We sell servo drives and matching motors to machine builders, mostly as boxed sets through our web shop.
We need a 400 W AC servo motor for belt, screw and indexing axes, 50,000 a year.

1. Output from our 200 V three-phase drive: 1.27 N m continuous at 3000 rpm, 4.46 N m peak, 6000 rpm at most. The drive gives 2.7 A rms continuous and 9.3 A peak. No brake.
2. Mounting: 60 mm square flange, pilot 50 h7 and 3 mm high, four 5.5 mm holes on a 70 mm circle. Customers fit M5 cap screws from the motor's side.
3. Shaft: 14 h6, tip 30 mm from the mounting face, 5 x 5 x 14 key to JIS B 1301, M5 end thread 8 mm deep. Runout within 0.02 mm; pilot concentric and face square to the shaft within 0.04 mm.
4. Shaft loads while running: 245 N across, 25 mm from the face, and 74 N along, either way.
5. Apart from the leads, at most 110 mm behind the face. Only one side may stand out beyond the 60 mm square, by 15 mm at most. No more than 1.5 kg.
6. Position feedback of 1,048,576 counts a turn, on a 5 V serial link. Torque must be right from the first move after power-on.
7. Continuous duty at 40 °C, bolted to a 250 x 250 x 6 mm aluminium plate, in coolant splash and oil mist. IP65 except at the shaft opening, which must still hold back gearbox oil.
8. Attached power and encoder leads, at least 200 mm long. They end in a four-way power plug of 4.14 mm pitch and a six-way plug with an IEEE 1394 shell, to suit our cables.
9. People lift motors out of the box by the leads. Hanging from either one must not disturb a connection. A damaged lead must be replaceable without touching the shaft, the windings or the sensor's alignment.

## Design

**What the 60 mm square leaves for torque**

1.27 N m at 3000 rpm is 399 W. The corners belong to the customer's M5 screws, whose heads are 8.5 mm across. Reliefs of R5.25 round the holes clear them by 1 mm and limit the round bore to 56 mm. That leaves 1.75 mm of frame at the reliefs and 2 mm at the flats.

I choose a permanent-magnet rotor 34 mm across and 40 mm long. Rated torque then needs a shear of 1.27 / (2π x 0.017² x 0.04) = 17 kPa at its surface. An induction rotor would add its own losses in a housing that is already hot.

**Coils that go on from outside**

A distributed winding has long end turns, which cost length and copper loss. Twelve coils, each round one tooth, with ten poles, keep the ends short. Winding them through the slot mouths would leave a lane for the needle empty of copper. So the teeth form a star, joined at their tips by 0.5 mm bridges. Ready-wound coils slide on from outside, and a separate yoke ring closes over tenons. The bridges leak some flux, which I accept.

Each coil has 53 turns of 0.5 mm wire, and its liner has room for 58. At 2.7 A the wire carries 2.7 / 0.196 = 14 A/mm², too much for coils in air. The winding is therefore potted in filled epoxy, against an aluminium frame shrunk on the core. With about 2.6 ohm a phase when hot, the copper loses 3 x 2.7² x 2.6 = 57 W.

Eighty sheets in each of three stacks make four million of each kind a year, so all are stamped in progressive dies.

**A rotor for 6000 rpm**

Twenty arc magnets lie in two rows. Twelve slots and ten poles cog 60 times a turn, every 6 degrees, so the rows stand 3 degrees apart and largely cancel it. At 6000 rpm a 3.5 g magnet pulls outward with 21 N. Ten in a row put 34 N on 0.2 x 20 mm of stainless sleeve, about 8.5 MPa. The sleeve leaves a running gap of 0.4 mm. A brass ring at each end takes balancing putty.

**The fixed bearing sits beside the sensor**

The side load acts 37.5 mm ahead of the front bearing's middle, and the bearings stand 61.5 mm apart. The front one carries 245 x 99 / 61.5 = 394 N and the rear one 149 N. Bending in the 15 mm journal is 9.2 N m, or 28 MPa. Even tripled by the grinding relief's notch, that is a third of C45 steel's fatigue limit of about 250 MPa. The bearings are a 6202 and a 6001.

Fixing the front bearing is usual, but the disc lies 72 mm behind it. With 80 K of warming, aluminium outgrows steel over that length by 0.07 mm, a large part of a 0.2 mm optical gap. So the rear bearing is fixed, shrunk and bonded between a shoulder and a circlip. The front one slides against a 100 N wave washer. This pushes the rotor rearward harder than the 74 N load can pull it forward.

**Twenty bits from 2048 lines**

A magnet and chip on the shaft's end would be short and would tolerate dirt, but one magnetic period a turn would have to be split a million times. A glass disc with 2048 lines needs each line divided by only 512, which gives 1,048,576 counts. Three pole tracks would tell at power-on only in which sixth of a magnetic period the rotor stands, and the first move could be 13% weak (1 - cos 30°). So a sine and a cosine track with five periods a turn give the magnets' angle at standstill. The offset between tracks and magnets is measured on each motor and stored in its encoder.

The disc can shift on its hub, and the detector board on its pegs. Both are aligned while the shaft turns in its own bearings, then bonded. A dust ring and the main board close the optics.

**Three housings and four long screws**

One deep casting would need draft along the stator's bore, which would then have to be turned away. I split the body instead. An extruded frame has the constant outline, and two die-cast ends hold the bearings. In the rear one the spigot, bearing seat and encoder's pilot bore are turned in one chucking. In the front one the mounting face, pilot and bearing seat are, which serves the 0.04 mm limits.

Four M3 x 75 screws tie the ends together. The rear reaction puts 149 N x 64 mm = 9.5 N m on the front joint, about 100 N in the worst screw.

O-rings seal the spigots. The encoder cover and power cap have 1.5 mm gaskets squeezed to 1.2 mm by hard stops. Plain nitrile would harden in a housing that may reach 121 °C, so O-rings, gaskets and the leads' bush and elbow are hydrogenated nitrile (HNBR), which stands 150 °C. The oil seal is fluoro rubber, since its lip runs at 4.7 m/s in a housing near 100 °C. It sits in its own small cover, with two holes for pushing it out.

**Leads that people will pull**

A 1.3 kg motor hangs with 13 N. On the power lead, a crimped hexagonal ring lies between two cheeks in a moulded cap, against the front wall and before a keeper. It takes pull, twist and push, so the cores carry none. The cores end in a plug that mates with a socket potted into the frame. Soldering the lead straight to the winding would save that connector, but a cut lead would then scrap the motor.

The encoder lead has a ferrule bonded in a rubber elbow on the encoder cover. Its wires lie in a slack loop, so the cover lifts far enough to unplug them.

**Building and servicing it**

The wound stator drops into the warm frame from the rear, then is wired and potted. The ends go on and the tie screws are tightened. The 35 mm front bearing can't pass the 34.8 mm stator bore, so it is pressed on the loose rotor, and the rotor enters from the front. It is pressed home with the rear inner ring backed, so no balls carry the force. Washer, shim and seal cover follow, then the power cap, encoder and encoder cover.

For service, four screws free the power cap with its lead, and four free the encoder cover with its own. The optical chamber stays shut. The potted stator can't be repaired.

**Check against the brief**

1. Output: to be tested. I estimate 1.31 to 1.38 N m at 2.7 A, and 4.39 to 4.54 N m at 9.3 A, so the peak may fall 2% short. At 6000 rpm the windings generate about 0.51 N m/A / √3 x 628 rad/s = 185 V between lines, so little torque is left there. The longer core in 7 must be wound for 2% more torque per ampere, which lifts the low estimate to 4.48 N m, still to be measured, but takes this voltage to 189 V. That is with warm magnets; cold ones give about a tenth more, or 208 V, which is above the drive's 200 V. Whether the drive can weaken the field enough to reach 6000 rpm must be checked.
2. Mounting: met, with a 49.99 x 3 mm pilot, 5.5 mm holes on 70 mm and 1 mm round the screw heads.
3. Shaft: sizes met, at 13.995 mm, tip at 30 mm and M5 x 8 mm. Runout, concentricity and squareness are to be summed from the tolerances, then tested; the front bearing's 0.02 mm sliding play uses part of the allowance.
4. Shaft loads: met for strength, at 28 MPa, and the bearings carry under a tenth of their dynamic ratings. Their life isn't shown: grease and seals for this heat must be specified, and the hours worked out. The washer gives a nominal 100 N cold, and about 7 N less once the housing has grown, against a 74 N pull; its load tolerance must still be fixed so that the softest washer holds. A push goes to the rear bearing's shoulder.
5. Envelope: met, at 98.5 of 110 mm long, 13 of 15 mm out on one side and 1.3 of 1.5 kg. The longer core in 7 adds 8 mm at about 18 g each, which makes 106.5 mm and about 1.44 kg, a mass to be summed again once it is drawn.
6. Feedback: 2048 x 512 gives the counts, but the controller that must split the lines, 205,000 a second at 6000 rpm, its memory and regulator, and the link's transceiver aren't in the model yet and have to be chosen. For the first move, the sine and cosine tracks give the magnets' angle at standstill; even an error of 10 electrical degrees, or 2 degrees of the shaft, would cost only 1.5% of the torque (1 - cos 10°).
7. Heat and sealing: missed on a bright plate, and to be tested on an anodised one. I expect the housing at 97 to 103 °C on an anodised plate, but 113 to 121 °C on a bright one in still air. That is too hot for the encoder lead's 105 °C connector. This is the design's main weakness. A sensor beside that connector, on the main board, reports the temperature over the serial link, and the drive is to cut the current at 105 °C, if the buyer agrees; on a bright plate the motor then can't hold its rated torque. The core must grow by 8 of the 11.5 mm still free, with fewer turns of thicker wire; its cooling has to be worked out, with the winding held to class F's 155 °C. A connector that stands 125 °C and fits the same room has to be found. The housing also burns a hand, so our instructions must demand a guard, which the buyer has yet to accept. IP65 and the oil seal are to be tested. The two plugs aren't sealed; the buyer must say whether they stay dry.
8. Leads: met, with about 280 mm of jacket on each and the named plugs.
9. Handling: replacement is met. Hanging by a lead is to be tested.

The model below still has the short core with its old winding, and the 105 °C connector. The changes in 1 and 7 and the gaps in 3, 4 and 6 hold up its release.

design.py (build123d, millimetres) builds the pieces and their assembly, and ends with product, the parts list, where each made piece names the folder of its shop programs. Its other words: bodies: what moves as one, the first standing still; joins: how the copies of a body hold; joints: a tree, each at 0 in the pose drawn; cables: drawn only; order: each copy with the way it comes from, and how far; show: about six seconds of the product at work; stands: false if it is held, hung or bolted down; mounted: what a wall, door or bench holds; part_of: the larger machine; in_place: wound, tied or threaded where it sits; yearly: how many are made in a year; spec: the ratings, loads, sizes and flows of such a product; drives: what moves each axis; tools: tool points with their payload; tolerances: datums, sizes and fits that matter, by piece. Part 1 of 3:

FILE: design.py
"""400 W AC servo motor: 60 mm flange, 12 slots, 10 poles, 20-bit optical encoder, oil seal, attached leads.

Pieces on the motor's axis have z along it, toward the rear, and y up. A name ending in _AT is a station:
the distance behind the mounting face.
"""
import math

from build123d import *


# Standard faces: flange 60, pilot 50 h7, shaft 14 h6 with a 5 x 5 key (JIS B 1301)
SQUARE = 60
FLANGE_T = 6
PILOT_D = 49.99
PILOT_H = 3
BOLT_PCD = 70
BOLT_D = 5.5
OUTPUT_D = 13.995
TIP_AT = -30
KEY_W = 5
KEYWAY_W = 4.97  # P9
KEY_L = 14
KEYWAY_DEPTH = 3
TIP_THREAD = 5
TIP_THREAD_DEPTH = 8

# Body
BODY_L = 98.5
FLAT_W = 39  # between the corner reliefs
CORNER_R = 5.25  # flange corners and reliefs
EDGE_R = 1.2
FRAME_AT = 10
BRACKET_AT = 76
BRACKET_L = 8.5
GASKET_T = 1.5  # 50 Shore A, squeezed by a fifth
GASKET_GAP = 1.2
COVER_AT = BRACKET_AT + BRACKET_L + GASKET_GAP
CAST_DRAFT = 1.5
CORE_DRAFT = 3
MOULD_DRAFT = 1
LEAD_IN = 0.4
SLIP = 0.02  # a spigot's play, taken off the spigot
GRIP = 0.04  # interference of a press fit

# Threads, ISO metric coarse
PITCH = {2: 0.4, 2.5: 0.45, 3: 0.5, 5: 0.8}
CLEARANCE = {2: 2.4, 2.5: 2.9, 3: 3.4}
PAN_HEAD = {2: (4, 1.6), 2.5: (5, 2.1), 3: (5.6, 2.4)}
DRILL_POINT = 140

# Tie screws and dowels
TIE_THREAD = 3
TIE_L = 75
TIE_XY = (-16.2, 26.8)
TIE_NOTCH_R = 3.2
TIE_TAP_DEPTH = 5.3
DOWEL_D = 2
DOWEL_L = 6
DOWEL_XY = (-11.3, -27.9)
DOWEL_SLIP_D = 2.3
DOWEL_HOLE_DEPTH = 4

# Bearings: bore, outside, width, inner ring's outside
FRONT_BEARING = (15, 35, 11, 21.4)  # 6202
REAR_BEARING = (12, 28, 8, 17.1)  # 6001
FRONT_BEARING_AT = 7
REAR_BEARING_AT = 70
REAR_BEARING_END = REAR_BEARING_AT + REAR_BEARING[2]
JOURNAL_OVER = 0.005  # k5
FRONT_SEAT_D = FRONT_BEARING[1] + SLIP  # its outer ring slides
REAR_SEAT_UNDER = 0.025  # P7
REAR_SEAT_D = REAR_BEARING[1] - REAR_SEAT_UNDER  # its outer ring is shrunk in and bonded
WAVE_OD, WAVE_ID, WAVE_T, WAVE_H = 34.6, 27, 0.5, 1.7  # 100 N as fitted, against 74 N of rated pull
WAVE_FREE_H = 2.7
SHIM_ID, SHIM_T = 29, 0.2  # keeps the wave washer off the aluminium; picked from 0.1 to 0.7 to set its fitted height
CIRCLIP_T, CIRCLIP_GROOVE_D, CIRCLIP_GROOVE_W, CIRCLIP_LAND = 1.2, 29.4, 1.3, 2.1  # DIN 472 28 x 1.2

# Front flange
RECESS_D = 45
RECESS_AT = 1.5
FRONT_SPIGOT_D = 55
FRONT_SPIGOT_L = 3.5
SPIGOT_WALL = 2.2
FRONT_BOSS_D = 42.4
FRONT_BOSS_END = 17.5
FRONT_WEB_AT = 4.5
CAST_FILLET = 1
ORING_CORD = 1
ORING_GROOVE_W = 1.3
ORING_GROOVE_DEPTH = 0.8
ORING_LAND = 0.7  # from the joint face to the groove

# Seal cover and oil seal
SEAL_PLATE_D = 44
SEAL_PLATE_T = 2
SEAL_BOSS_D = 33
SEAL_LIP_T = 1
SEAL_HOLE_D = 15.6
SEAL_THREAD = 2
SEAL_SCREW_L = 6
SEAL_SCREW_PCD = 39
SEAL_TAP_DEPTH = 4.8
KNOCK_OUT_D = CLEARANCE[SEAL_THREAD]
KNOCK_OUT_PCD = 27.5
SEAL_OD, SEAL_W = 30, 7

# Stator, class F: with warm magnets, 1.38 N m at 2.7 A and 4.5 N m at 9.3 A; 1.9 ohm a phase
SLOTS = 12
STACK_AT = 23
STACK_L = 40
SHEET_T = 0.5
SHEETS = round(STACK_L / SHEET_T)
CORE_D = 56
SHRINK_FIT = 0.09  # of the core in the frame
STATOR_BORE = 34.8
BRIDGE = 0.5  # joins the tooth tips
TOOTH_W = 4.2
SHOE_W = 6.6
SHOE_R = 18.2
YOKE_R = 24.9
TENON_W = 2.6
TENON_L = 0.9
TENON_PLAY = 0.05  # at each flank and the tip; the shoulders keep a glue line
PUNCH_R = 0.25
STATOR_PIN_AT, STATOR_PIN_DEPTH = 61, 0.8  # a dowel under the cap keys the core
LINER_T = 0.2  # aramid paper round each side of a coil
LINER_LAP = 2  # beyond each end of the stack
BOBBIN_WALL = 0.8
BOBBIN_PLAY = 0.05  # round a wound pole in its slots, filled by the potting
STACK_PLAY = 0.15  # at each end of the stack
INNER_FLANGE_H = 3
NOSE_L, NOSE_TIP_W, NOSE_LAND = 5, 1.2, 2  # leads the yoke onto a tenon
POST_W = 2.4
POST_TOP = 24.5  # from the middle of the stack
PIN_D, PIN_TIP_D, PIN_OUT = 0.8, 0.3, 0.5  # pointed, to find the board's holes
PIN_WAIST_D, PIN_WAIST_L = 0.6, 0.8  # anchors it in the moulding
PIN_Y = 3
PIN_DEPTH = 3
WRAP_H = 0.9  # the wire's end round its pin
WIRE_D = 0.5  # 0.566 over grade 2 enamel
TURNS = 53  # the liner has room for 58
RING_BOARD_T = 1.2
RING_BOARD_D = (36.8, 55)
PIN_HOLE_D = 1.2
PHASE_PAD_R = 20.6
PHASE_PAD_ANGLES = {"U": 74.5, "V": 86, "W": 97}
PHASE_HOLE_D = 1.2
POTTING_AT, POTTING_END = 16.8, 72.5
POTTING_STEP = 1  # clears the flange's boss and the front bearing
STACK_MID = STACK_AT + STACK_L / 2
BOBBIN_R = (SHOE_R + BOBBIN_PLAY, YOKE_R - BOBBIN_PLAY)
COIL_R = (BOBBIN_R[0] + LINER_T, BOBBIN_R[1] - LINER_T)
SADDLE_Z = STACK_L / 2 + STACK_PLAY
TUBE_R = BOBBIN_WALL + LINER_T
TUBE_W = TOOTH_W + 2 * (BOBBIN_PLAY + LINER_T)
TUBE_L = 2 * (SADDLE_Z + TUBE_R)
PIN_X = BOBBIN_R[1] + POST_W / 2
RING_BOARD_AT = STACK_MID + POST_TOP + WRAP_H

# Rotor
POLES = 10
SKEW = 3  # between the two rows of magnets
ROTOR_D = 34
SLEEVE_T = 0.2
ROTOR_CORE_D = 27.6
RIB_W, RIB_H = 0.9, 0.6
MAGNET_ARC = 31.6  # degrees
MAGNET_EDGE = 2.5
BOND = 0.025  # glue line
ROTOR_BORE = 18
ROTOR_KEY_W, ROTOR_KEY_DEPTH = 3, 1.3
BALANCE_T = 2
BALANCE_HOLE_D = 3
BALANCE_PCD = 25.8
COLLAR_D = 20.5
REAR_SHOULDER_D = 15
STUB_D = 8
STUB_END = 83
RELIEF_W, RELIEF_DEPTH = 1.1, 0.2  # grinding reliefs
ROTOR_AT = STACK_AT - BALANCE_T
ROTOR_END = STACK_AT + STACK_L + BALANCE_T
COLLAR_AT = FRONT_BEARING_AT + FRONT_BEARING[2]

# Rear bracket, z from its joint face
REAR_SPIGOT_L = 3.1
REAR_BOSS_D = 33.6
FLOOR_T = 2.5
SHOULDER_BORE = 24
ENCODER_ROOM_D = 50
LIP_D, LIP_H = 53.7, 2.5  # centres the cover
PAD_D = 6
SEAT_Z = REAR_BEARING_END - BRACKET_AT
FLOOR_Z = SEAT_Z + FLOOR_T
CIRCLIP_Z = REAR_BEARING_AT - BRACKET_AT - CIRCLIP_GROOVE_W
REAR_BOSS_Z = CIRCLIP_Z - CIRCLIP_LAND

# Encoder
BASE_AT = BRACKET_AT + FLOOR_Z
ENCODER_D = 48.8
BASE_T = 1.8
BASE_BORE = 20.4
BASE_PILOT_H = 2
CRUSH_RIBS, CRUSH_RIB_D = 6, 1.2  # hold the pilot without play
CLOCK_PEG_D = 2
CLOCK_HOLE_D = 2.2
CLOCK_XY = (-10.5, -18)
ENCODER_THREAD = 2.5
ENCODER_SCREW_L = 14
ENCODER_SCREW_R = 20
RING_WALL = 1.8
RING_SPIGOT_D, RING_SPIGOT_H = 4.6, 1.2
MOULD_PLAY = 0.2
TRACK_R = 13.5  # 2048 lines
DISC_D, DISC_BORE, DISC_T = 32, 10, 1
RETICLE_T = 0.4
OPTICAL_GAP = 0.2  # between the chrome faces of disc and reticle
ALIGN_PLAY = 0.4  # lets the disc and the detector board be aligned before they are bonded
HUB_SHIM_D, HUB_SHIM_T = 14, 0.5  # DIN 988, picked or paired from 0.2 to 0.8 to set the optical gap
HUB_D, HUB_FLANGE_D, HUB_FLANGE_T, HUB_L = 15, 19, 1.3, 7.5
HUB_PIN_AT, HUB_PIN_L, HUB_PIN_DEPTH = 81, 4, 1  # keys the hub to the shaft, in line with the rotor's key
HUB_THREAD = 3
HUB_SCREW_L = 10
HUB_TAP_DEPTH = 8
SUB_BOARD_T = 1
SUB_BOARD_R = (10.2, 22.2)
SUB_BOARD_ARC = (-42, 32)
SUB_PEG_D = 1.5
SUB_PEGS = ((17.5, 8), (11, -6.5))
DETECTOR_W, DETECTOR_H = 4, 0.9
LINK_R, LINK_ANGLE = 19.2, -29
LINK_PITCH, LINK_PIN, LINK_HOLE_D, LINK_ROWS = 1.27, 0.4, 0.65, 5
LINK_W, LINK_BAR, LINK_SOCKET_H, LINK_OUT, LINK_TAIL = 3.4, 1, 4.3, 3.9, 2.3
LINK_GAP = 0.5  # between header and socket, so that the main board seats on the dust ring
EMITTER_D, EMITTER_L = 4.7, 4.8  # TO-46 can with lens
EMITTER_TUBE_D, EMITTER_TUBE_H = 7, 3.2
EMITTER_SPAN, EMITTER_HOLE_D = 11.6, 0.8
MAIN_BOARD_D, BOARD_T = 46, 1.6
MAIN_BOARD_HOLE_D = 2.7
SOCKET_SIZE = (9.5, 4, 4.25)  # JST GH, five ways
SOCKET_Y = 17
SOCKET_PITCH = 1.25
SENSOR_SIZE = (2, 2, 0.8)
SENSOR_XY = (-8.5, 17)  # beside the lead's socket, whose temperature it guards
RING_H = SUB_BOARD_T + LINK_BAR + LINK_GAP + LINK_SOCKET_H
RING_AT = BASE_AT + BASE_T
RETICLE_AT = RING_AT + SUB_BOARD_T + DETECTOR_H
DISC_AT = RETICLE_AT + RETICLE_T + OPTICAL_GAP
HUB_AT = REAR_BEARING_END + HUB_SHIM_T
MAIN_BOARD_AT = RING_AT + RING_H

# Encoder cover and its outlet
COVER_L = BODY_L - COVER_AT
COVER_BORE = 54
COVER_BACK_T = 2.2
COVER_THREAD = 2.5
COVER_SCREW_L = 12
COVER_SCREW_XY = (15, 25.5)
COVER_POCKET_D, COVER_POCKET_DEPTH = 5.5, 7
COVER_NOTCH_W, COVER_NOTCH_DEPTH, COVER_NOTCH_TURN = 5, 3, -15  # opens a pocket to its corner relief
COVER_BOSS_D = 9
COVER_CORING_D = 3.2
COVER_CORING_XY = (-15.6, 26.1)
OUTLET_AT = 91.2
OUTLET_TURN = 224  # toward the front left
OUTLET_D = 9.5
OUTLET_FOOT_D, OUTLET_FOOT_T = 11, 1.2
OUTLET_AXIS_H = 5.2
OUTLET_SLEEVE_D, OUTLET_REACH = 8, 12.5
OUTLET_ROOT_D, OUTLET_ROOT_L = 9.2, 7.5  # round the lead's ferrule
FERRULE_BORE, FERRULE_FLATS, FERRULE_L, FERRULE_X = 5.4, 6.6, 3, 3.5  # crimped on the jacket
CRIMP_L, CRIMP_T, CRIMP_SQUEEZE = 3, 0.8, 0.6
OUTLET_HOLE_D, OUTLET_BARB_D, OUTLET_BORE = 7, 8.8, 4.4
ENCODER_LEAD_D = 6
SQUEEZE = 0.2  # of rubber on a lead or in its hole

# Power cap, z from the frame's top
CAP_AT = 62.5
CAP_W, CAP_H, CAP_CORNER_R, CAP_EDGE_R = 24, 13, 2.5, 1.5
CAP_WALL, CAP_ROOF = 1.7, 1.4
CAP_THREAD = 2
CAP_SCREW_L = 12
CAP_SCREW_PITCH = 19
CAP_SEAT_H = 9.2
CAP_POCKET_R = 2.3
CAP_PILLAR_R = 3.5
CAP_FOOT_D = 3.8
CAP_AXIS_H = 6.6
CAP_SLEEVE_D, CAP_SLEEVE_L, CAP_BORE = 10.6, 4, 8.6
BUSH_NOSE = 1
CAP_HOLE_D = 7.3  # passes the lead, but not its clamp ring
CLAMP_BORE, CLAMP_FLATS, CLAMP_L = 6, 8.6, 4  # a hexagon, crimped 0.5 into the jacket
HEXAGON_R = 1.5  # a crimp's corners
CHEEK_T = 2  # two cheeks keep the clamp ring from turning
KEEPER_W, KEEPER_H, KEEPER_T = 10.4, 10, 1.2  # slides into the cheeks behind the clamp ring
CAP_RIB_T, CAP_RIB_PITCH = 1, 6  # two ribs keep the core plug down
WINDOW_AT = 70.5
HEADER_W, HEADER_L, HEADER_R = 11.6, 3.8, 1.4  # the power socket in the frame's window
HEADER_Z = (-1.8, 4.6)
WAY_PITCH, WAY_D, WAY_DEPTH = 3, 2.2, 3.5
CORE_PLUG_L, CORE_PLUG_H = 6.7, 4.4
WINDOW_W, WINDOW_L, WINDOW_R = HEADER_W + MOULD_PLAY, HEADER_L + MOULD_PLAY, HEADER_R + MOULD_PLAY / 2
EARTH_THREAD = 3
EARTH_SCREW_L = 5
EARTH_XY, EARTH_TURN = (-7.1, 3), -10  # from the middle of the cap
EARTH_SPOT_D, EARTH_SPOT_DEPTH = 6.4, 0.2  # spot-faced and left bare
TOOTHED_WASHER_D, TOOTHED_WASHER_T = 6, 0.4  # DIN 6797 J
SPRING_WASHER_D, SPRING_WASHER_T = 5.6, 1  # DIN 7980
POWER_LEAD_D = 7
CORE_WIRE_D = 1.6  # 0.5 mm2
TAIL_D = 1.4  # the socket's tails, 0.5 mm2
SIGNAL_WIRE_D = 0.8

AXIS_H = SQUARE / 2 + POWER_LEAD_D
HOOD_L, HOOD_W, HOOD_H = 30.5, 19.5, 10
HOOD_NECK_L, HOOD_NECK_W = 13, 14
SHELL_L, SHELL_W, SHELL_H = 8.5, 11, 5.5  # IEEE 1394, six ways
ENCODER_PLUG_XY = (47, 62)
POWER_PLUG_W, POWER_PLUG_L, POWER_PLUG_PITCH = 9.8, 23.7, 4.14  # Mini Universal Mate-N-Lok, four ways
POWER_PLUG_XY = (42.5, 88)

ON_BASE = (Align.CENTER, Align.CENTER, Align.MIN)


def polar(radius, angle):
    return radius * math.cos(math.radians(angle)), radius * math.sin(math.radians(angle))


def pinwheel(xy):
    """A point and its three turns about the axis."""
    x, y = xy
    return [(x, y), (-y, x), (-x, -y), (y, -x)]


def lean(length, angle):
    return length * math.tan(math.radians(angle))


def tap_drill(thread):
    return round(thread - PITCH[thread], 2)


def drill_depth(thread, tap_depth):
    return tap_depth + 3 * PITCH[thread]


BOLT_HOLES = pinwheel(polar(BOLT_PCD / 2, 45))
TIE_HOLES = pinwheel(TIE_XY)
COVER_HOLES = pinwheel(COVER_SCREW_XY)
SEAL_HOLES = [polar(SEAL_SCREW_PCD / 2, 90 + 120 * k) for k in range(3)]
KNOCK_OUTS = [polar(KNOCK_OUT_PCD / 2, 180 * k) for k in range(2)]
ENCODER_HOLES = [polar(ENCODER_SCREW_R, 60 + 120 * k) for k in range(3)]
CAP_HOLES = pinwheel((CAP_SCREW_PITCH / 2, CAP_SCREW_PITCH / 2))
BALANCE_HOLES = [polar(BALANCE_PCD / 2, 360 / POLES * k) for k in range(POLES)]
TOOTH_ANGLES = [360 / SLOTS * k for k in range(SLOTS)]
PIN_PLACES = [polar(math.hypot(PIN_X, PIN_Y), a + side * math.degrees(math.atan2(PIN_Y, PIN_X))) for a in TOOTH_ANGLES for side in (-1, 1)]
WAYS = [(k - 1.5) * WAY_PITCH for k in range(4)]  # U, V, W, earth
PHASE_PADS = {phase: polar(PHASE_PAD_R, a) for phase, a in PHASE_PAD_ANGLES.items()}
EMITTER_HOLES = [(TRACK_R, side * EMITTER_SPAN / 2) for side in (-1, 1)]
LINK_PLACE = Rot(0, 0, LINK_ANGLE) * Pos(LINK_R, 0)
LINK_PINS = [((column - 0.5) * LINK_PITCH, ((LINK_ROWS - 1) / 2 - row) * LINK_PITCH) for row in range(LINK_ROWS) for column in range(2)]
LINK_HOLES = [tuple((LINK_PLACE * Pos(x, y)).position)[:2] for x, y in LINK_PINS]


# Shared sketches and cutters

def half_section(points, rounds=(), radius=0):
    """A section to revolve about z, from (r, z) corners; those in rounds are filleted."""
    with BuildSketch(Plane.XZ) as section:
        with BuildLine():
            Polyline(*points, close=True)
        make_face()
        if rounds:
            fillet([section.vertices().sort_by_distance((*p, 0))[0] for p in rounds], radius)
    return section.sketch


def body_outline():
    """The square with its four corner reliefs, which clear the heads of M5 mounting screws."""
    with BuildSketch() as outline:
        Rectangle(SQUARE, SQUARE)
        with GridLocations(SQUARE, SQUARE, 2, 2):
            RectangleRounded(SQUARE - FLAT_W, SQUARE - FLAT_W, CORNER_R, mode=Mode.SUBTRACT)
        fillet([v for v in outline.vertices() if max(abs(v.X), abs(v.Y)) > SQUARE / 2 - EDGE_R], EDGE_R)
    return outline.sketch


def corner_pocket(xy, radius, z):
    """A pocket round a screw's head that is open toward the corner beside it."""
    with BuildSketch(Plane.XY.offset(z)) as pocket:
        with Locations([tuple(v + math.copysign(radius, v) for v in xy)]):
            RectangleRounded(4 * radius, 4 * radius, radius)
    return pocket.sketch


def crimped_hexagon(flats):
    with BuildSketch() as hexagon:
        RegularPolygon(flats / 2, 6, major_radius=False, rotation=30)
        fillet(hexagon.vertices(), HEXAGON_R)
    return hexagon.sketch


def blind_hole(d, depth, thread=0, tap_depth=0):
    """A drilled hole along +z from z = 0, with its point, and its thread if it has one."""
    mouth = [(thread / 2, 0), (thread / 2, tap_depth), (d / 2, tap_depth)] if thread else [(d / 2, 0)]
    with BuildPart() as hole:
        revolve(half_section([(0, 0), *mouth, (d / 2, depth), (0, depth + lean(d / 2, 90 - DRILL_POINT / 2))]), Axis.Z)
    return hole.part


def tapped_hole(thread, tap_depth):
    return blind_hole(tap_drill(thread), drill_depth(thread, tap_depth), thread, tap_depth)


def spigot(bore, length, face, way):
    """Corners of a spigot with its O-ring groove, from the joint face to the tip."""
    r, floor = (bore - SLIP) / 2, bore / 2 - ORING_GROOVE_DEPTH
    steps = [(r, 0), (r, ORING_LAND), (floor, ORING_LAND), (floor, ORING_LAND + ORING_GROOVE_W), (r, ORING_LAND + ORING_GROOVE_W),
             (r, length - LEAD_IN), (r - LEAD_IN, length)]
    return [(x, face + way * z) for x, z in steps]


def downward(points, z):
    return [Location((x, y, z), (180, 0, 0)) for x, y in points]


# Housing

FRONT_SPIGOT = spigot(FRONT_SPIGOT_D, FRONT_SPIGOT_L, FRAME_AT, 1)
FLANGE_PILOT = [(PILOT_D / 2 - LEAD_IN, -PILOT_H), (PILOT_D / 2, LEAD_IN - PILOT_H), (PILOT_D / 2, 0)]
FLANGE_RECESS = [(RECESS_D / 2 + LEAD_IN, -PILOT_H), (RECESS_D / 2, LEAD_IN - PILOT_H), (RECESS_D / 2, RECESS_AT),
                 (FRONT_SEAT_D / 2 + LEAD_IN, RECESS_AT), (FRONT_SEAT_D / 2, RECESS_AT + LEAD_IN)]
FLANGE_BORE = [(FRONT_SEAT_D / 2 + LEAD_IN, FRONT_BOSS_END), (FRONT_SEAT_D / 2, FRONT_BOSS_END - LEAD_IN)]
FLANGE_DISH = [(FRONT_SPIGOT_D / 2 - SPIGOT_WALL, FRAME_AT + FRONT_SPIGOT_L),
               (FRONT_SPIGOT_D / 2 - SPIGOT_WALL - lean(FRAME_AT + FRONT_SPIGOT_L - FRONT_WEB_AT, CORE_DRAFT), FRONT_WEB_AT),
               (FRONT_BOSS_D / 2 + lean(FRONT_BOSS_END - FRONT_WEB_AT, CORE_DRAFT), FRONT_WEB_AT), (FRONT_BOSS_D / 2, FRONT_BOSS_END)]


def make_front_flange():
    with BuildPart() as flange:
        with BuildSketch():
            RectangleRounded(SQUARE, SQUARE, CORNER_R)
        extrude(amount=FLANGE_T, taper=CAST_DRAFT)
        extrude(body_outline(), FRAME_AT, taper=CAST_DRAFT)
        Cylinder(FRONT_SPIGOT_D / 2 - SPIGOT_WALL / 2, FRAME_AT, align=ON_BASE, mode=Mode.SUBTRACT)
        hub = [*FLANGE_PILOT, (FRONT_SPIGOT[0][0], 0), *FRONT_SPIGOT, *FLANGE_DISH, *FLANGE_BORE, *FLANGE_RECESS[::-1]]
        revolve(half_section(hub, FLANGE_DISH[1:3], CAST_FILLET), Axis.Z)
        with Locations(BOLT_HOLES):
            Cylinder(BOLT_D / 2, FLANGE_T, align=ON_BASE, mode=Mode.SUBTRACT)
        with Locations([(x, y, RECESS_AT) for x, y in SEAL_HOLES]):
            add(tapped_hole(SEAL_THREAD, SEAL_TAP_DEPTH), mode=Mode.SUBTRACT)
        with Locations(downward(TIE_HOLES, FRAME_AT)):
            add(tapped_hole(TIE_THREAD, TIE_TAP_DEPTH), mode=Mode.SUBTRACT)
        with Locations(downward([DOWEL_XY], FRAME_AT)):
            add(blind_hole(DOWEL_D, DOWEL_HOLE_DEPTH), mode=Mode.SUBTRACT)
    return flange.part


SEAL_COVER_END = FRONT_BEARING_AT - WAVE_H - SHIM_T
SEAL_SPIGOT = spigot(FRONT_SEAT_D, SEAL_COVER_END - RECESS_AT, RECESS_AT, 1)
SEAL_COVER_FRONT = [(SEAL_BOSS_D / 2 - LEAD_IN, -PILOT_H), (SEAL_BOSS_D / 2, LEAD_IN - PILOT_H), (SEAL_BOSS_D / 2, RECESS_AT - SEAL_PLATE_T),
                    (SEAL_PLATE_D / 2 - LEAD_IN / 2, RECESS_AT - SEAL_PLATE_T), (SEAL_PLATE_D / 2, RECESS_AT - SEAL_PLATE_T + LEAD_IN / 2)]
SEAL_COVER_BORE = [(SEAL_OD / 2 + lean(1, 20), SEAL_COVER_END), (SEAL_OD / 2, SEAL_COVER_END - 1), (SEAL_OD / 2, SEAL_LIP_T - PILOT_H),
                   (SEAL_HOLE_D / 2, SEAL_LIP_T - PILOT_H), (SEAL_HOLE_D / 2, -PILOT_H)]


def make_seal_cover():
    with BuildPart() as cover:
        revolve(half_section([*SEAL_COVER_FRONT, (SEAL_PLATE_D / 2, RECESS_AT), *SEAL_SPIGOT, *SEAL_COVER_BORE]), Axis.Z)
        with Locations([(x, y, RECESS_AT - SEAL_PLATE_T) for x, y in SEAL_HOLES]):
            Cylinder(CLEARANCE[SEAL_THREAD] / 2, SEAL_PLATE_T, align=ON_BASE, mode=Mode.SUBTRACT)
        with Locations([(x, y, -PILOT_H) for x, y in KNOCK_OUTS]):
            Cylinder(KNOCK_OUT_D / 2, SEAL_LIP_T, align=ON_BASE, mode=Mode.SUBTRACT)
    return cover.part


FRAME_L = BRACKET_AT - FRAME_AT
FRAME_BORE = [(CORE_D / 2 + LEAD_IN, FRAME_L), (CORE_D / 2, FRAME_L - LEAD_IN), (CORE_D / 2, STACK_AT - FRAME_AT),
              (FRONT_SPIGOT_D / 2, STACK_AT - FRAME_AT), (FRONT_SPIGOT_D / 2, LEAD_IN), (FRONT_SPIGOT_D / 2 + LEAD_IN, 0)]


FRAME_TOP = Plane.XZ.offset(-SQUARE / 2)
EARTH_HOLE = (-EARTH_XY[0], CAP_AT - FRAME_AT + EARTH_XY[1])


def make_frame():
    with BuildPart() as frame:
        extrude(body_outline(), FRAME_L)
        revolve(half_section([(0, FRAME_L), *FRAME_BORE, (0, 0)]), Axis.Z, mode=Mode.SUBTRACT)
        with Locations(TIE_HOLES):
            Cylinder(CLEARANCE[TIE_THREAD] / 2, FRAME_L, align=ON_BASE, mode=Mode.SUBTRACT)
        with Locations([Pos(*DOWEL_XY), *downward([DOWEL_XY], FRAME_L)]):
            add(blind_hole(DOWEL_SLIP_D, DOWEL_HOLE_DEPTH), mode=Mode.SUBTRACT)
        with BuildSketch(FRAME_TOP):
            with Locations((0, WINDOW_AT - FRAME_AT)):
                RectangleRounded(WINDOW_W, WINDOW_L, WINDOW_R)
            with Locations([(x, CAP_AT - FRAME_AT + y) for x, y in CAP_HOLES]):
                Circle(CAP_THREAD / 2)
            with Locations((0, STATOR_PIN_AT - FRAME_AT)):
                Circle(DOWEL_D / 2)
            with Locations(EARTH_HOLE):
                Circle(EARTH_THREAD / 2)
        extrude(amount=SQUARE / 4, mode=Mode.SUBTRACT)
        with BuildSketch(FRAME_TOP):
            with Locations(EARTH_HOLE):
                Circle(EARTH_SPOT_D / 2)
        extrude(amount=EARTH_SPOT_DEPTH, mode=Mode.SUBTRACT)
    return frame.part


REAR_SPIGOT = spigot(CORE_D, REAR_SPIGOT_L, 0, -1)
BRACKET_DISH = [(CORE_D / 2 - SPIGOT_WALL, -REAR_SPIGOT_L), (CORE_D / 2 - SPIGOT_WALL - lean(REAR_SPIGOT_L + SEAT_Z, CORE_DRAFT), SEAT_Z),
                (REAR_BOSS_D / 2 + lean(SEAT_Z - REAR_BOSS_Z, CORE_DRAFT), SEAT_Z), (REAR_BOSS_D / 2, REAR_BOSS_Z)]
BRACKET_BORE = [(REAR_SEAT_D / 2 + LEAD_IN, REAR_BOSS_Z), (REAR_SEAT_D / 2, REAR_BOSS_Z + LEAD_IN), (REAR_SEAT_D / 2, SEAT_Z), (SHOULDER_BORE / 2, SEAT_Z)]
CIRCLIP_GROOVE = [(REAR_SEAT_D / 2, CIRCLIP_Z), (CIRCLIP_GROOVE_D / 2, CIRCLIP_Z),
                  (CIRCLIP_GROOVE_D / 2, CIRCLIP_Z + CIRCLIP_GROOVE_W), (REAR_SEAT_D / 2, CIRCLIP_Z + CIRCLIP_GROOVE_W)]
BRACKET_ROOM = [(ENCODER_ROOM_D / 2, BRACKET_L + LIP_H), (ENCODER_ROOM_D / 2, FLOOR_Z), (SHOULDER_BORE / 2 + LEAD_IN, FLOOR_Z), (SHOULDER_BORE / 2, FLOOR_Z - LEAD_IN)]
BRACKET_LIP = [(LIP_D / 2 - LEAD_IN, BRACKET_L + LIP_H), (LIP_D / 2, BRACKET_L + LIP_H - LEAD_IN), (LIP_D / 2, BRACKET_L)]


def make_rear_bracket():
    with BuildPart() as bracket:
        extrude(body_outline(), BRACKET_L, taper=CAST_DRAFT)
        Cylinder(CORE_D / 2 - SPIGOT_WALL / 2, BRACKET_L, align=ON_BASE, mode=Mode.SUBTRACT)
        hub = [*REAR_SPIGOT, *BRACKET_DISH, *BRACKET_BORE[:2], *CIRCLIP_GROOVE, *BRACKET_BORE[2:], *BRACKET_ROOM[::-1], *BRACKET_LIP, (REAR_SPIGOT[0][0], BRACKET_L)]
        revolve(half_section(hub, BRACKET_DISH[1:3], CAST_FILLET), Axis.Z)
        with Locations(ENCODER_HOLES):  # pads that give the threads their length
            Cone(PAD_D / 2, PAD_D / 2 + lean(SEAT_Z, CORE_DRAFT), SEAT_Z, align=ON_BASE)
        for xy in TIE_HOLES:
            extrude(corner_pocket(xy, TIE_NOTCH_R, BRACKET_L), FLOOR_Z - BRACKET_L, taper=CORE_DRAFT, mode=Mode.SUBTRACT)
        for places, d in ((TIE_HOLES, CLEARANCE[TIE_THREAD]), (COVER_HOLES, COVER_THREAD), (ENCODER_HOLES, ENCODER_THREAD), ([CLOCK_XY], CLOCK_HOLE_D)):
            with Locations(places):
                Cylinder(d / 2, BRACKET_L, align=ON_BASE, mode=Mode.SUBTRACT)
        with Locations(DOWEL_XY):
            add(blind_hole(DOWEL_D, DOWEL_HOLE_DEPTH), mode=Mode.SUBTRACT)
    return bracket.part


def make_encoder_cover():
    depth = COVER_L - COVER_BACK_T
    seat = LIP_H - GASKET_GAP  # the screw bosses stop on the bracket's lip and set the gasket's squeeze
    with BuildPart() as cover:
        extrude(body_outline(), COVER_L, taper=MOULD_DRAFT)
        fillet(cover.edges().group_by(Axis.Z)[-1], 2 * EDGE_R / 3)
        with BuildSketch():
            Circle(COVER_BORE / 2)
            RectangleRounded(OUTLET_FOOT_D, COVER_BORE / 2 + MOULD_PLAY, 1, align=(Align.CENTER, Align.MIN))  # flat under the outlet
        extrude(amount=depth, taper=MOULD_DRAFT, mode=Mode.SUBTRACT)
        fillet(cover.edges().filter_by_position(Axis.Z, depth - SLIP, depth + SLIP), COVER_BACK_T / 4)
        with BuildSketch(Plane.XY.offset(depth)):
            with Locations([polar(math.hypot(*xy) - 2, math.degrees(math.atan2(xy[1], xy[0]))) for xy in COVER_HOLES]):
                Circle(COVER_BOSS_D / 2 - 1.7)
        extrude(amount=seat - depth, taper=MOULD_DRAFT)
        with Locations(downward(COVER_HOLES, COVER_L)):
            Cone(COVER_POCKET_D / 2 + lean(COVER_POCKET_DEPTH, MOULD_DRAFT), COVER_POCKET_D / 2, COVER_POCKET_DEPTH, align=ON_BASE, mode=Mode.SUBTRACT)
        with BuildSketch(Plane.XY.offset(COVER_L)):
            with Locations([Location(xy, 90 * k + COVER_NOTCH_TURN) for k, xy in enumerate(COVER_HOLES)]):
                Rectangle(2 * COVER_NOTCH_W, COVER_NOTCH_W, align=(Align.MIN, Align.CENTER))
        extrude(amount=-COVER_NOTCH_DEPTH, taper=MOULD_DRAFT, mode=Mode.SUBTRACT)
        with Locations(COVER_HOLES):
            Cone(CLEARANCE[COVER_THREAD] / 2 + lean(COVER_L - COVER_POCKET_DEPTH, MOULD_DRAFT), CLEARANCE[COVER_THREAD] / 2, COVER_L - COVER_POCKET_DEPTH,
                 align=ON_BASE, mode=Mode.SUBTRACT)
        with Locations(pinwheel(COVER_CORING_XY)):
            Cone(COVER_CORING_D / 2, COVER_CORING_D / 2 - lean(depth, MOULD_DRAFT), depth, align=ON_BASE, mode=Mode.SUBTRACT)
        with BuildSketch(Plane.XZ.offset(-SQUARE / 2)):
            with Locations((0, OUTLET_AT - COVER_AT)):
                Circle(OUTLET_HOLE_D / 2)
        extrude(amount=SQUARE / 4, mode=Mode.SUBTRACT)
    return cover.part


def make_cover_gasket():
    with BuildPart() as gasket:
        with BuildSketch():
            add(body_outline())
            Circle(COVER_BORE / 2, mode=Mode.SUBTRACT)
            with Locations(COVER_HOLES):
                Circle(COVER_THREAD / 2 + MOULD_PLAY / 2, mode=Mode.SUBTRACT)
        extrude(amount=GASKET_T)
    return gasket.part


# Lead outlets

CAP_INSIDE = CAP_W / 2 - CAP_WALL
CAP_NOSE = CAP_W / 2 + CAP_SLEEVE_L
CAP_AXIS = Plane((0, 0, CAP_AXIS_H), (1, 0, 0), (0, -1, 0))  # along the lead, outward
CLAMP_Y = MOULD_PLAY - CAP_INSIDE
KEEPER_Y = CLAMP_Y + CLAMP_L + MOULD_PLAY / 2
CHEEK_X = CLAMP_FLATS / 2 + MOULD_PLAY
CHEEK_END = KEEPER_Y + 2 * KEEPER_T + MOULD_PLAY
HEADER_Y = WINDOW_AT - CAP_AT
CORE_PLUG_Y = HEADER_Y + HEADER_L / 2 - CORE_PLUG_L


def make_power_cap():
    with BuildPart() as cap:
        with BuildSketch(Plane.XY.offset(GASKET_GAP)):
            RectangleRounded(CAP_W, CAP_W, CAP_CORNER_R)
        extrude(amount=CAP_H - GASKET_GAP, taper=MOULD_DRAFT)
        fillet(cap.edges().group_by(Axis.Z)[-1], CAP_EDGE_R)
        with BuildSketch(CAP_AXIS.offset(CAP_INSIDE)):
            Circle(CAP_SLEEVE_D / 2)
        extrude(amount=CAP_NOSE - CAP_INSIDE, taper=MOULD_DRAFT)
        fillet(cap.edges().group_by(Axis.Y)[0], CAP_EDGE_R / 3)
        with BuildPart(mode=Mode.SUBTRACT) as room:
            with BuildSketch(Plane.XY.offset(GASKET_GAP)) as plan:
                Rectangle(2 * CAP_INSIDE, 2 * CAP_INSIDE)
                with Locations(CAP_HOLES):
                    Circle(CAP_PILLAR_R, mode=Mode.SUBTRACT)
                with Locations([(side * (CHEEK_X + CHEEK_T / 2), CHEEK_END) for side in (-1, 1)]):
                    Rectangle(CHEEK_T, CAP_W, align=(Align.CENTER, Align.MAX), mode=Mode.SUBTRACT)
                fillet(plan.vertices(), CAP_ROOF / 2)
            extrude(amount=CAP_H - CAP_ROOF - GASKET_GAP)
            draft(room.faces().filter_by(Plane.XY, reverse=True), Plane.XY.offset(GASKET_GAP), MOULD_DRAFT)
            fillet(room.edges().group_by(Axis.Z)[-1], CAP_ROOF / 4)
        with BuildSketch(Plane.XY.offset(GASKET_GAP)):  # the keeper's slots
            with Locations((0, KEEPER_Y + KEEPER_T / 2)):
                Rectangle(KEEPER_W + 2 * MOULD_PLAY, KEEPER_T + 2 * MOULD_PLAY)
        extrude(amount=KEEPER_H + MOULD_PLAY / 2, taper=MOULD_DRAFT, mode=Mode.SUBTRACT)
        with BuildSketch(Plane.XY.offset(HEADER_Z[1] + CORE_PLUG_H + MOULD_PLAY / 2)):
            with Locations([(side * CAP_RIB_PITCH / 2, CAP_INSIDE) for side in (-1, 1)]):
                Rectangle(CAP_RIB_T, CORE_PLUG_L, align=(Align.CENTER, Align.MAX))
        extrude(amount=CAP_H - CAP_ROOF - HEADER_Z[1] - CORE_PLUG_H, taper=-MOULD_DRAFT)
        for xy in CAP_HOLES:
            extrude(corner_pocket(xy, CAP_POCKET_R, CAP_H), CAP_SEAT_H - CAP_H, taper=MOULD_DRAFT, mode=Mode.SUBTRACT)
        with Locations(CAP_HOLES):
            Cylinder(CAP_FOOT_D / 2, GASKET_GAP, align=ON_BASE)  # feet that set the gasket's squeeze
            Cone(CLEARANCE[CAP_THREAD] / 2 - MOULD_PLAY / 2, CLEARANCE[CAP_THREAD] / 2, CAP_SEAT_H, align=ON_BASE, mode=Mode.SUBTRACT)
        with BuildSketch(CAP_AXIS.offset(CAP_NOSE)):
            Circle(CAP_BORE / 2 + lean(CAP_SLEEVE_L, MOULD_DRAFT))
        extrude(amount=-CAP_SLEEVE_L, taper=MOULD_DRAFT, mode=Mode.SUBTRACT)
        with BuildSketch(CAP_AXIS.offset(CAP_W / 2)):
            Circle(CAP_HOLE_D / 2)
        extrude(amount=-2 * CAP_WALL, taper=MOULD_DRAFT, mode=Mode.SUBTRACT)
    return cap.part


def make_lead_keeper():
    """A fork round the jacket, with the lead's axis on z. It stands on the gasket and stops a push on the lead."""
    with BuildPart() as keeper:
        with BuildSketch() as fork:
            with Locations((0, GASKET_GAP - CAP_AXIS_H)):
                Rectangle(KEEPER_W, KEEPER_H, align=(Align.CENTER, Align.MIN))
            with Locations((0, KEEPER_H / 2)):
                SlotCenterToCenter(KEEPER_H, POWER_LEAD_D, rotation=90, mode=Mode.SUBTRACT)
            chamfer(fork.vertices().group_by(Axis.Y)[-1], LEAD_IN)
        extrude(amount=KEEPER_T)
    return keeper.part


def make_cap_gasket():
    with BuildPart() as gasket:
        with BuildSketch() as outline:
            Rectangle(CAP_W, CAP_W)
            for xy in CAP_HOLES:
                add(corner_pocket(xy, (CAP_FOOT_D + MOULD_PLAY) / 2, 0), mode=Mode.SUBTRACT)
            fillet([v for v in outline.vertices() if max(abs(v.X), abs(v.Y)) > CAP_W / 2 - MOULD_PLAY], GASKET_T / 3)
        extrude(amount=GASKET_T)
        with BuildSketch() as opening:  # round the socket, the earth screw and the stator's dowel
            with Locations((0, CHEEK_END)):
                Rectangle(2 * CAP_INSIDE, CAP_INSIDE - CHEEK_END, align=(Align.CENTER, Align.MIN))
            with Locations(CAP_HOLES):
                Circle(CAP_PILLAR_R, mode=Mode.SUBTRACT)
            fillet(opening.vertices(), CAP_WALL / 2)
        extrude(amount=GASKET_T, mode=Mode.SUBTRACT)
    return gasket.part


BUSH_L = CAP_SLEEVE_L + BUSH_NOSE


def make_cable_bush():
    bore, outside = (POWER_LEAD_D - SQUEEZE) / 2, (CAP_BORE + 2 * SQUEEZE) / 2
    with BuildPart() as bush:
        revolve(half_section([(bore, 0), (outside - LEAD_IN, 0), (outside, LEAD_IN), (outside, BUSH_L - BUSH_NOSE), (outside - MOULD_PLAY, BUSH_L), (bore, BUSH_L)]), Axis.Z)
    return bush.part


OUTLET_NECK_L = (SQUARE - COVER_BORE) / 2 - MOULD_PLAY
OUTLET_AXIS = Plane((0, 0, OUTLET_AXIS_H), (0, 1, 0), (1, 0, 0))


def make_encoder_outlet():
    neck, bottom = OUTLET_HOLE_D / 2 + SQUEEZE, -OUTLET_NECK_L - OUTLET_FOOT_T
    with BuildPart() as outlet:
        with BuildSketch(Plane.XZ):
            with BuildLine():
                Polyline((0, OUTLET_AXIS_H + OUTLET_D / 2), (0, bottom), (OUTLET_HOLE_D / 2 - MOULD_PLAY, bottom), (OUTLET_BARB_D / 2, -OUTLET_NECK_L - LEAD_IN),
                         (OUTLET_BARB_D / 2, -OUTLET_NECK_L), (neck, -OUTLET_NECK_L), (neck, 0), (OUTLET_FOOT_D / 2, 0), (OUTLET_FOOT_D / 2, OUTLET_FOOT_T / 2),
                         (OUTLET_D / 2, OUTLET_FOOT_T), (OUTLET_D / 2, OUTLET_AXIS_H))
                CenterArc((0, OUTLET_AXIS_H), OUTLET_D / 2, 0, 90)
            make_face()
        revolve(axis=Axis.Z)
        with BuildSketch(OUTLET_AXIS):
            Circle(OUTLET_SLEEVE_D / 2)
        extrude(amount=OUTLET_REACH)
        fillet(outlet.edges().group_by(Axis.X)[-1], LEAD_IN)
        with BuildSketch(OUTLET_AXIS):
            Circle(OUTLET_ROOT_D / 2)
        extrude(amount=OUTLET_ROOT_L)
        with BuildSketch(OUTLET_AXIS.offset(FERRULE_X)):
            add(crimped_hexagon(FERRULE_FLATS))
        extrude(amount=FERRULE_L, mode=Mode.SUBTRACT)
        with BuildSketch(OUTLET_AXIS.offset(OUTLET_REACH)):
            Circle((ENCODER_LEAD_D - SQUEEZE) / 2)
        extrude(amount=-OUTLET_REACH - OUTLET_BORE / 2 - MOULD_PLAY, mode=Mode.SUBTRACT)
        with Locations((0, 0, bottom)):
            Cylinder(OUTLET_BORE / 2, OUTLET_AXIS_H - bottom, align=ON_BASE, mode=Mode.SUBTRACT)
    return outlet.part


# Stator



def make_tooth_lamination():
    with BuildPart() as lamination:
        with BuildSketch() as star:
            Circle(STATOR_BORE / 2 + BRIDGE)
            with PolarLocations(0, SLOTS):
                for reach, width in ((SHOE_R, SHOE_W), (YOKE_R - BOND, TOOTH_W), (YOKE_R + TENON_L - TENON_PLAY, TENON_W - 2 * TENON_PLAY)):
                    Rectangle(reach, width, align=(Align.MIN, Align.CENTER))
            fillet(star.vertices(), PUNCH_R)
            Circle(STATOR_BORE / 2, mode=Mode.SUBTRACT)
        extrude(amount=SHEET_T)
    return lamination.part


def make_yoke_lamination():
    with BuildPart() as lamination:
        with BuildSketch() as ring:
            RegularPolygon(YOKE_R, SLOTS, major_radius=False, rotation=180 / SLOTS)
            with PolarLocations(0, SLOTS):
                Rectangle(YOKE_R + TENON_L, TENON_W, align=(Align.MIN, Align.CENTER))
            fillet(ring.vertices(), PUNCH_R)
        with BuildSketch() as rim:
            Circle((CORE_D + SHRINK_FIT) / 2)
            with Locations((0, CORE_D / 2)):
                Rectangle(DOWEL_SLIP_D, 2 * (STATOR_PIN_DEPTH + MOULD_PLAY), mode=Mode.SUBTRACT)
            fillet([v for v in rim.vertices() if abs(v.X) < DOWEL_SLIP_D], PUNCH_R)
        extrude(amount=SHEET_T)
        extrude(ring.sketch, SHEET_T, mode=Mode.SUBTRACT)
    return lamination.part


def half_slot(r, inset):
    """From a tooth's middle at radius r to a line that runs inset from the slot's middle."""
    return lean(r, 180 / SLOTS) - inset / math.cos(math.pi / SLOTS)


def coil_side(inset):
    """Half a slot, inset from tooth, shoe, yoke and the slot's middle."""
    inner, outer, flank = SHOE_R + inset, YOKE_R - inset, TOOTH_W / 2 + inset
    return [(inner, flank), (outer, flank), (outer, half_slot(outer, inset)), (inner, half_slot(inner, inset))]


def make_slot_liner():
    """A sleeve round tooth and saddles. After winding, its flaps fold round each side of the coil; their lap is drawn closed"""
    with BuildPart() as liner:
        with BuildSketch():
            Polygon(*coil_side(BOBBIN_PLAY), align=None)
            Polygon(*coil_side(BOBBIN_PLAY + LINER_T), align=None, mode=Mode.SUBTRACT)
            mirror(about=Plane.XZ)
        extrude(amount=STACK_L / 2 + LINER_LAP, both=True)
        with Locations((BOBBIN_R[0], 0)):
            Box(YOKE_R, TUBE_W, 2 * POST_TOP, align=(Align.MIN, Align.CENTER, Align.CENTER), mode=Mode.SUBTRACT)
        with BuildSketch(Plane.YZ.offset(BOBBIN_R[0])):
            RectangleRounded(TUBE_W, TUBE_L, TUBE_R)
            offset(amount=-LINER_T, mode=Mode.SUBTRACT)
        extrude(amount=BOBBIN_R[1] - BOBBIN_R[0])
    return liner.part


def saddle(reach):
    """It lies on a tooth's end, inside the liner's sleeve, and carries the coil's inner flange."""
    flange_r = BOBBIN_R[0] - BOBBIN_WALL
    with BuildPart() as body:
        with BuildSketch(Plane.YZ.offset(BOBBIN_R[0])):
            RectangleRounded(TUBE_W - 2 * LINER_T, TUBE_L - 2 * LINER_T, BOBBIN_WALL)
        extrude(amount=reach - BOBBIN_R[0])
        split(bisect_by=Plane.XY.offset(SADDLE_Z))
        with Locations((flange_r, 0, SADDLE_Z)):
            Box(BOBBIN_WALL, 2 * half_slot(flange_r, BOBBIN_PLAY), INNER_FLANGE_H, align=(Align.MIN, Align.CENTER, Align.MIN))
    return body.part


BOBBIN_PINS = [(PIN_X, side * PIN_Y, POST_TOP - PIN_DEPTH) for side in (-1, 1)]
OUTER_FLANGE_T = BOBBIN_WALL + MOULD_PLAY

def make_bobbin():
    """The rear end of a pole: its outer flange stops the yoke, and carries the pins and a rest for the board."""
    with BuildPart() as bobbin:
        add(saddle(BOBBIN_R[1] + OUTER_FLANGE_T / 2))
        with BuildSketch(Plane.XY.offset(SADDLE_Z)):
            with Locations((BOBBIN_R[1], 0)):
                Rectangle(OUTER_FLANGE_T, 2 * half_slot(COIL_R[1], LINER_T), align=(Align.MIN, Align.CENTER))
            with Locations([(PIN_X, side * PIN_Y) for side in (-1, 1)]):
                Rectangle(POST_W, POST_W)
        extrude(amount=POST_TOP - SADDLE_Z, taper=MOULD_DRAFT / 2)
        with Locations((BOBBIN_R[1] + OUTER_FLANGE_T / 2, 0, POST_TOP)):
            Box(BOBBIN_WALL, PIN_Y, WRAP_H, align=ON_BASE)
        with Locations(BOBBIN_PINS):
            add(make_terminal_pin(), mode=Mode.SUBTRACT)
    return bobbin.part


def make_end_former():
    """The front end of a pole: its outer flange is a tapered nose, in line with the tenon."""
    root, tip = TENON_W / 2 - TENON_PLAY, NOSE_TIP_W / 2
    with BuildPart() as former:
        add(saddle(BOBBIN_R[1]))
        with BuildSketch(Plane.YZ.offset(BOBBIN_R[1])):
            with Locations((0, SADDLE_Z)):
                Polygon((-root, 0), (root, 0), (root, NOSE_LAND), (tip, NOSE_L), (-tip, NOSE_L), (-root, NOSE_LAND), align=None)
        extrude(amount=TENON_L)
    return former.part


def winding():
    """The room of a coil and its tooth: at each radius the coil is as wide as its liner allows."""
    with BuildPart() as body:
        for r in COIL_R:
            build = half_slot(r, BOBBIN_PLAY + LINER_T) - TUBE_W / 2
            with BuildSketch(Plane.YZ.offset(r)):
                RectangleRounded(TUBE_W + 2 * build, TUBE_L + 2 * build, TUBE_R + build)
        loft()
        with BuildSketch(Plane.YZ.offset(COIL_R[1] - WIRE_D)):  # the wire's ends
            with Locations([(side * PIN_Y, POST_TOP + WRAP_H / 3) for side in (-1, 1)]):
                Circle(WIRE_D / 2)
        extrude(amount=PIN_X - COIL_R[1])
        with Locations([(PIN_X, side * PIN_Y, POST_TOP) for side in (-1, 1)]):
            Cylinder(PIN_D / 2 + WIRE_D, WRAP_H, align=ON_BASE)
    return body.part


def make_coil():
    """The two ends are wrapped round the pins; the turns are drawn as one body"""
    with BuildPart() as coil:
        add(winding())
        with BuildSketch(Plane.YZ.offset(COIL_R[0])):
            RectangleRounded(TUBE_W, TUBE_L, TUBE_R)
        extrude(amount=COIL_R[1] - COIL_R[0], mode=Mode.SUBTRACT)
        with Locations(BOBBIN_PINS):
            add(make_terminal_pin(), mode=Mode.SUBTRACT)
    return coil.part


def make_connection_board():
    with BuildPart() as board:
        with BuildSketch():
            Circle(RING_BOARD_D[1] / 2)
            Circle(RING_BOARD_D[0] / 2, mode=Mode.SUBTRACT)
            with Locations(PIN_PLACES):
                Circle(PIN_HOLE_D / 2, mode=Mode.SUBTRACT)
            with Locations(list(PHASE_PADS.values())):
                Circle(PHASE_HOLE_D / 2, mode=Mode.SUBTRACT)
        extrude(amount=RING_BOARD_T)
    return board.part


def make_potting():
    """Epoxy, cast in the frame under vacuum, round a mandrel. The films that it leaves in the slots are not drawn"""
    bore, stack_end, boss, step = STATOR_BORE / 2, STACK_AT + STACK_L, FRONT_BOSS_D / 2 + LEAD_IN, POTTING_AT + POTTING_STEP
    with BuildPart() as resin:
        revolve(half_section([(bore, STACK_AT), (bore, step + POTTING_STEP), (bore + POTTING_STEP, step), (boss, step), (boss + POTTING_STEP, POTTING_AT),
                              (FRONT_SPIGOT_D / 2, POTTING_AT), (FRONT_SPIGOT_D / 2, STACK_AT)]), Axis.Z)
        revolve(half_section([(bore, stack_end), (CORE_D / 2, stack_end), (CORE_D / 2, POTTING_END), (bore, POTTING_END)]), Axis.Z)
        with BuildSketch(FRAME_TOP.offset(-HEADER_Z[0])):  # it rises in the frame's window to the power socket
            with Locations((0, WINDOW_AT)):
                RectangleRounded(HEADER_W, HEADER_L, HEADER_R)
        extrude(amount=HEADER_L)
        with BuildSketch(Plane.XY.offset(STACK_AT)):  # between the shoes
            RegularPolygon(BOBBIN_R[0], SLOTS, major_radius=False, rotation=180 / SLOTS)
            Circle(bore + BRIDGE, mode=Mode.SUBTRACT)
            with PolarLocations(0, SLOTS):
                Rectangle(YOKE_R, SHOE_W + 2 * PUNCH_R, align=(Align.MIN, Align.CENTER), mode=Mode.SUBTRACT)
        extrude(amount=STACK_L)
        with BuildSketch(Plane.XY.offset(STACK_MID)):  # the liners
            RegularPolygon(BOBBIN_R[1], SLOTS, major_radius=False, rotation=180 / SLOTS)
            RegularPolygon(BOBBIN_R[0], SLOTS, major_radius=False, rotation=180 / SLOTS, mode=Mode.SUBTRACT)
        extrude(amount=STACK_L / 2 + LINER_LAP, both=True, mode=Mode.SUBTRACT)
        with Locations((0, 0, RING_BOARD_AT)):
            add(tube(*RING_BOARD_D[::-1], RING_BOARD_T), mode=Mode.SUBTRACT)
        for body in (winding(), make_bobbin(), mirror(make_end_former(), Plane.XY, mode=Mode.PRIVATE), *[make_terminal_pin().moved(Pos(p)) for p in BOBBIN_PINS]):
            with Locations((0, 0, STACK_MID)):
                with PolarLocations(0, SLOTS):
                    add(body, mode=Mode.SUBTRACT)
        with BuildSketch(FRAME_TOP):  # the earth screw's tip
            with Locations((EARTH_HOLE[0], EARTH_HOLE[1] + FRAME_AT)):
                Circle(EARTH_THREAD / 2)
        extrude(amount=EARTH_SCREW_L - LUG_T - SPRING_WASHER_T, mode=Mode.SUBTRACT)
        with BuildSketch(Plane.XY.offset(RING_BOARD_AT + RING_BOARD_T)):  # the socket's tails
            for x, pad in zip(WAYS, PHASE_PADS.values()):
                with BuildLine(mode=Mode.PRIVATE) as tail:
                    Line((-x, SQUARE / 2 + HEADER_Z[0]), pad)
                SlotArc(tail.wire(), TAIL_D + MOULD_PLAY)
        extrude(amount=TAIL_D + 2 * MOULD_PLAY, mode=Mode.SUBTRACT)
    return resin.part


# Rotor

FRONT_JOURNAL_R = (FRONT_BEARING[0] + JOURNAL_OVER) / 2
REAR_JOURNAL_R = (REAR_BEARING[0] + JOURNAL_OVER) / 2
ROTOR_SEAT_R = (ROTOR_BORE + GRIP) / 2
STUB_R = (STUB_D - SLIP) / 2
REAR_JOURNAL_END = REAR_BEARING_END - LEAD_IN / 2  # short of the bearing's face, so that the hub clamps the inner ring
SHAFT_FRONT = [(OUTPUT_D / 2 - LEAD_IN, TIP_AT), (OUTPUT_D / 2, TIP_AT + LEAD_IN), (OUTPUT_D / 2, -PILOT_H), (FRONT_JOURNAL_R, 1.5 - PILOT_H),
               (FRONT_JOURNAL_R, COLLAR_AT), (COLLAR_D / 2 - LEAD_IN / 2, COLLAR_AT), (COLLAR_D / 2, COLLAR_AT + LEAD_IN / 2)]
SHAFT_REAR = [(STUB_R - LEAD_IN, STUB_END), (STUB_R, STUB_END - LEAD_IN), (STUB_R, REAR_JOURNAL_END), (REAR_JOURNAL_R - LEAD_IN, REAR_JOURNAL_END),
              (REAR_JOURNAL_R, REAR_JOURNAL_END - LEAD_IN), (REAR_JOURNAL_R, REAR_BEARING_AT), (REAR_SHOULDER_D / 2, REAR_BEARING_AT),
              (REAR_SHOULDER_D / 2, ROTOR_END + LEAD_IN), (ROTOR_SEAT_R - LEAD_IN, ROTOR_END + LEAD_IN), (ROTOR_SEAT_R, ROTOR_END), (ROTOR_SEAT_R, ROTOR_AT),
              (COLLAR_D / 2, ROTOR_AT)]
SHAFT_RELIEFS = [(FRONT_JOURNAL_R, COLLAR_AT - RELIEF_W), (ROTOR_SEAT_R, ROTOR_AT), (REAR_JOURNAL_R, REAR_BEARING_AT)]  # radius, front edge
ROTOR_KEYWAY_AT = STACK_AT - LEAD_IN  # centre of its round end
HUB_KEYWAY_AT, HUB_KEYWAY_W, HUB_KEYWAY_R = HUB_PIN_AT - LEAD_IN, DOWEL_D + 2 * SLIP, STUB_D / 2 - HUB_PIN_DEPTH - LEAD_IN / 2


def make_shaft():
    with BuildPart() as shaft:
        revolve(half_section([(0, TIP_AT), *SHAFT_FRONT, *SHAFT_REAR[::-1], (0, STUB_END)]), Axis.Z)
        for r, z in SHAFT_RELIEFS:
            revolve(half_section([(r - RELIEF_DEPTH, z), (r + 1, z), (r + 1, z + RELIEF_W), (r - RELIEF_DEPTH, z + RELIEF_W)]), Axis.Z, mode=Mode.SUBTRACT)
        with BuildSketch(Plane.YZ.offset(OUTPUT_D / 2 - KEYWAY_DEPTH)):
            with Locations((0, TIP_AT)):
                SlotOverall(2 * KEY_L, KEYWAY_W, rotation=90)
        extrude(amount=KEYWAY_DEPTH, mode=Mode.SUBTRACT)
        with BuildSketch(Plane.YZ.offset(ROTOR_BORE / 2 - ROTOR_KEY_DEPTH)):
            with Locations((0, (ROTOR_KEYWAY_AT + REAR_BEARING_AT) / 2)):
                SlotCenterToCenter(REAR_BEARING_AT - ROTOR_KEYWAY_AT, ROTOR_KEY_W, rotation=90)
        extrude(amount=2 * ROTOR_KEY_DEPTH, mode=Mode.SUBTRACT)
        with BuildSketch(Plane.YZ.offset(HUB_KEYWAY_R)):
            with Locations((0, STUB_END)):
                SlotCenterToCenter(2 * (STUB_END - HUB_KEYWAY_AT), HUB_KEYWAY_W, rotation=90)
        extrude(amount=2 * HUB_PIN_DEPTH, mode=Mode.SUBTRACT)
        with Locations((0, 0, TIP_AT)):
            add(tapped_hole(TIP_THREAD, TIP_THREAD_DEPTH), mode=Mode.SUBTRACT)
            Cone(TIP_THREAD / 2 + LEAD_IN, 0, TIP_THREAD / 2 + LEAD_IN, align=ON_BASE, mode=Mode.SUBTRACT)
        with Locations(downward([(0, 0)], STUB_END)):
            add(tapped_hole(HUB_THREAD, HUB_TAP_DEPTH), mode=Mode.SUBTRACT)
            Cone(HUB_THREAD / 2 + LEAD_IN, 0, HUB_THREAD / 2 + LEAD_IN, align=ON_BASE, mode=Mode.SUBTRACT)
    return shaft.part


def make_rotor_lamination():
    """The ribs stand half the skew off the key, so the second half of the stack is laid upside down."""
    with BuildPart() as lamination:
        with BuildSketch() as disc:
            Circle(ROTOR_CORE_D / 2)
            with PolarLocations(0, POLES, 180 / POLES + SKEW / 2):
                Rectangle(ROTOR_CORE_D / 2 + RIB_H, RIB_W, align=(Align.MIN, Align.CENTER))
            Circle(ROTOR_SEAT_R + BOND, mode=Mode.SUBTRACT)
            with Locations((ROTOR_BORE / 2, 0)):
                Rectangle(2 * (ROTOR_KEY_DEPTH - MOULD_PLAY), ROTOR_KEY_W - 2 * BOND)
            fillet(disc.vertices(), PUNCH_R)
        extrude(amount=SHEET_T)
    return lamination.part


def make_balance_ring():
    with BuildPart() as ring:
        with BuildSketch():
            Circle(ROTOR_D / 2 - SLEEVE_T - BOND)
            Circle(ROTOR_BORE / 2, mode=Mode.SUBTRACT)
            with Locations(BALANCE_HOLES):  # for balancing putty
                Circle(BALANCE_HOLE_D / 2, mode=Mode.SUBTRACT)
        extrude(amount=BALANCE_T)
    return ring.part


def make_magnet():
    back, crown = ROTOR_CORE_D / 2 + BOND, ROTOR_D / 2 - SLEEVE_T - BOND
    with BuildPart() as magnet:
        with BuildSketch():
            with BuildLine():
                inner = ThreePointArc(polar(back, -MAGNET_ARC / 2), (back, 0), polar(back, MAGNET_ARC / 2))
                outer = ThreePointArc(polar(back + MAGNET_EDGE, -MAGNET_ARC / 2), (crown, 0), polar(back + MAGNET_EDGE, MAGNET_ARC / 2))
                Line(inner @ 0, outer @ 0)
                Line(inner @ 1, outer @ 1)
            make_face()
        extrude(amount=STACK_L / 2)
    return magnet.part
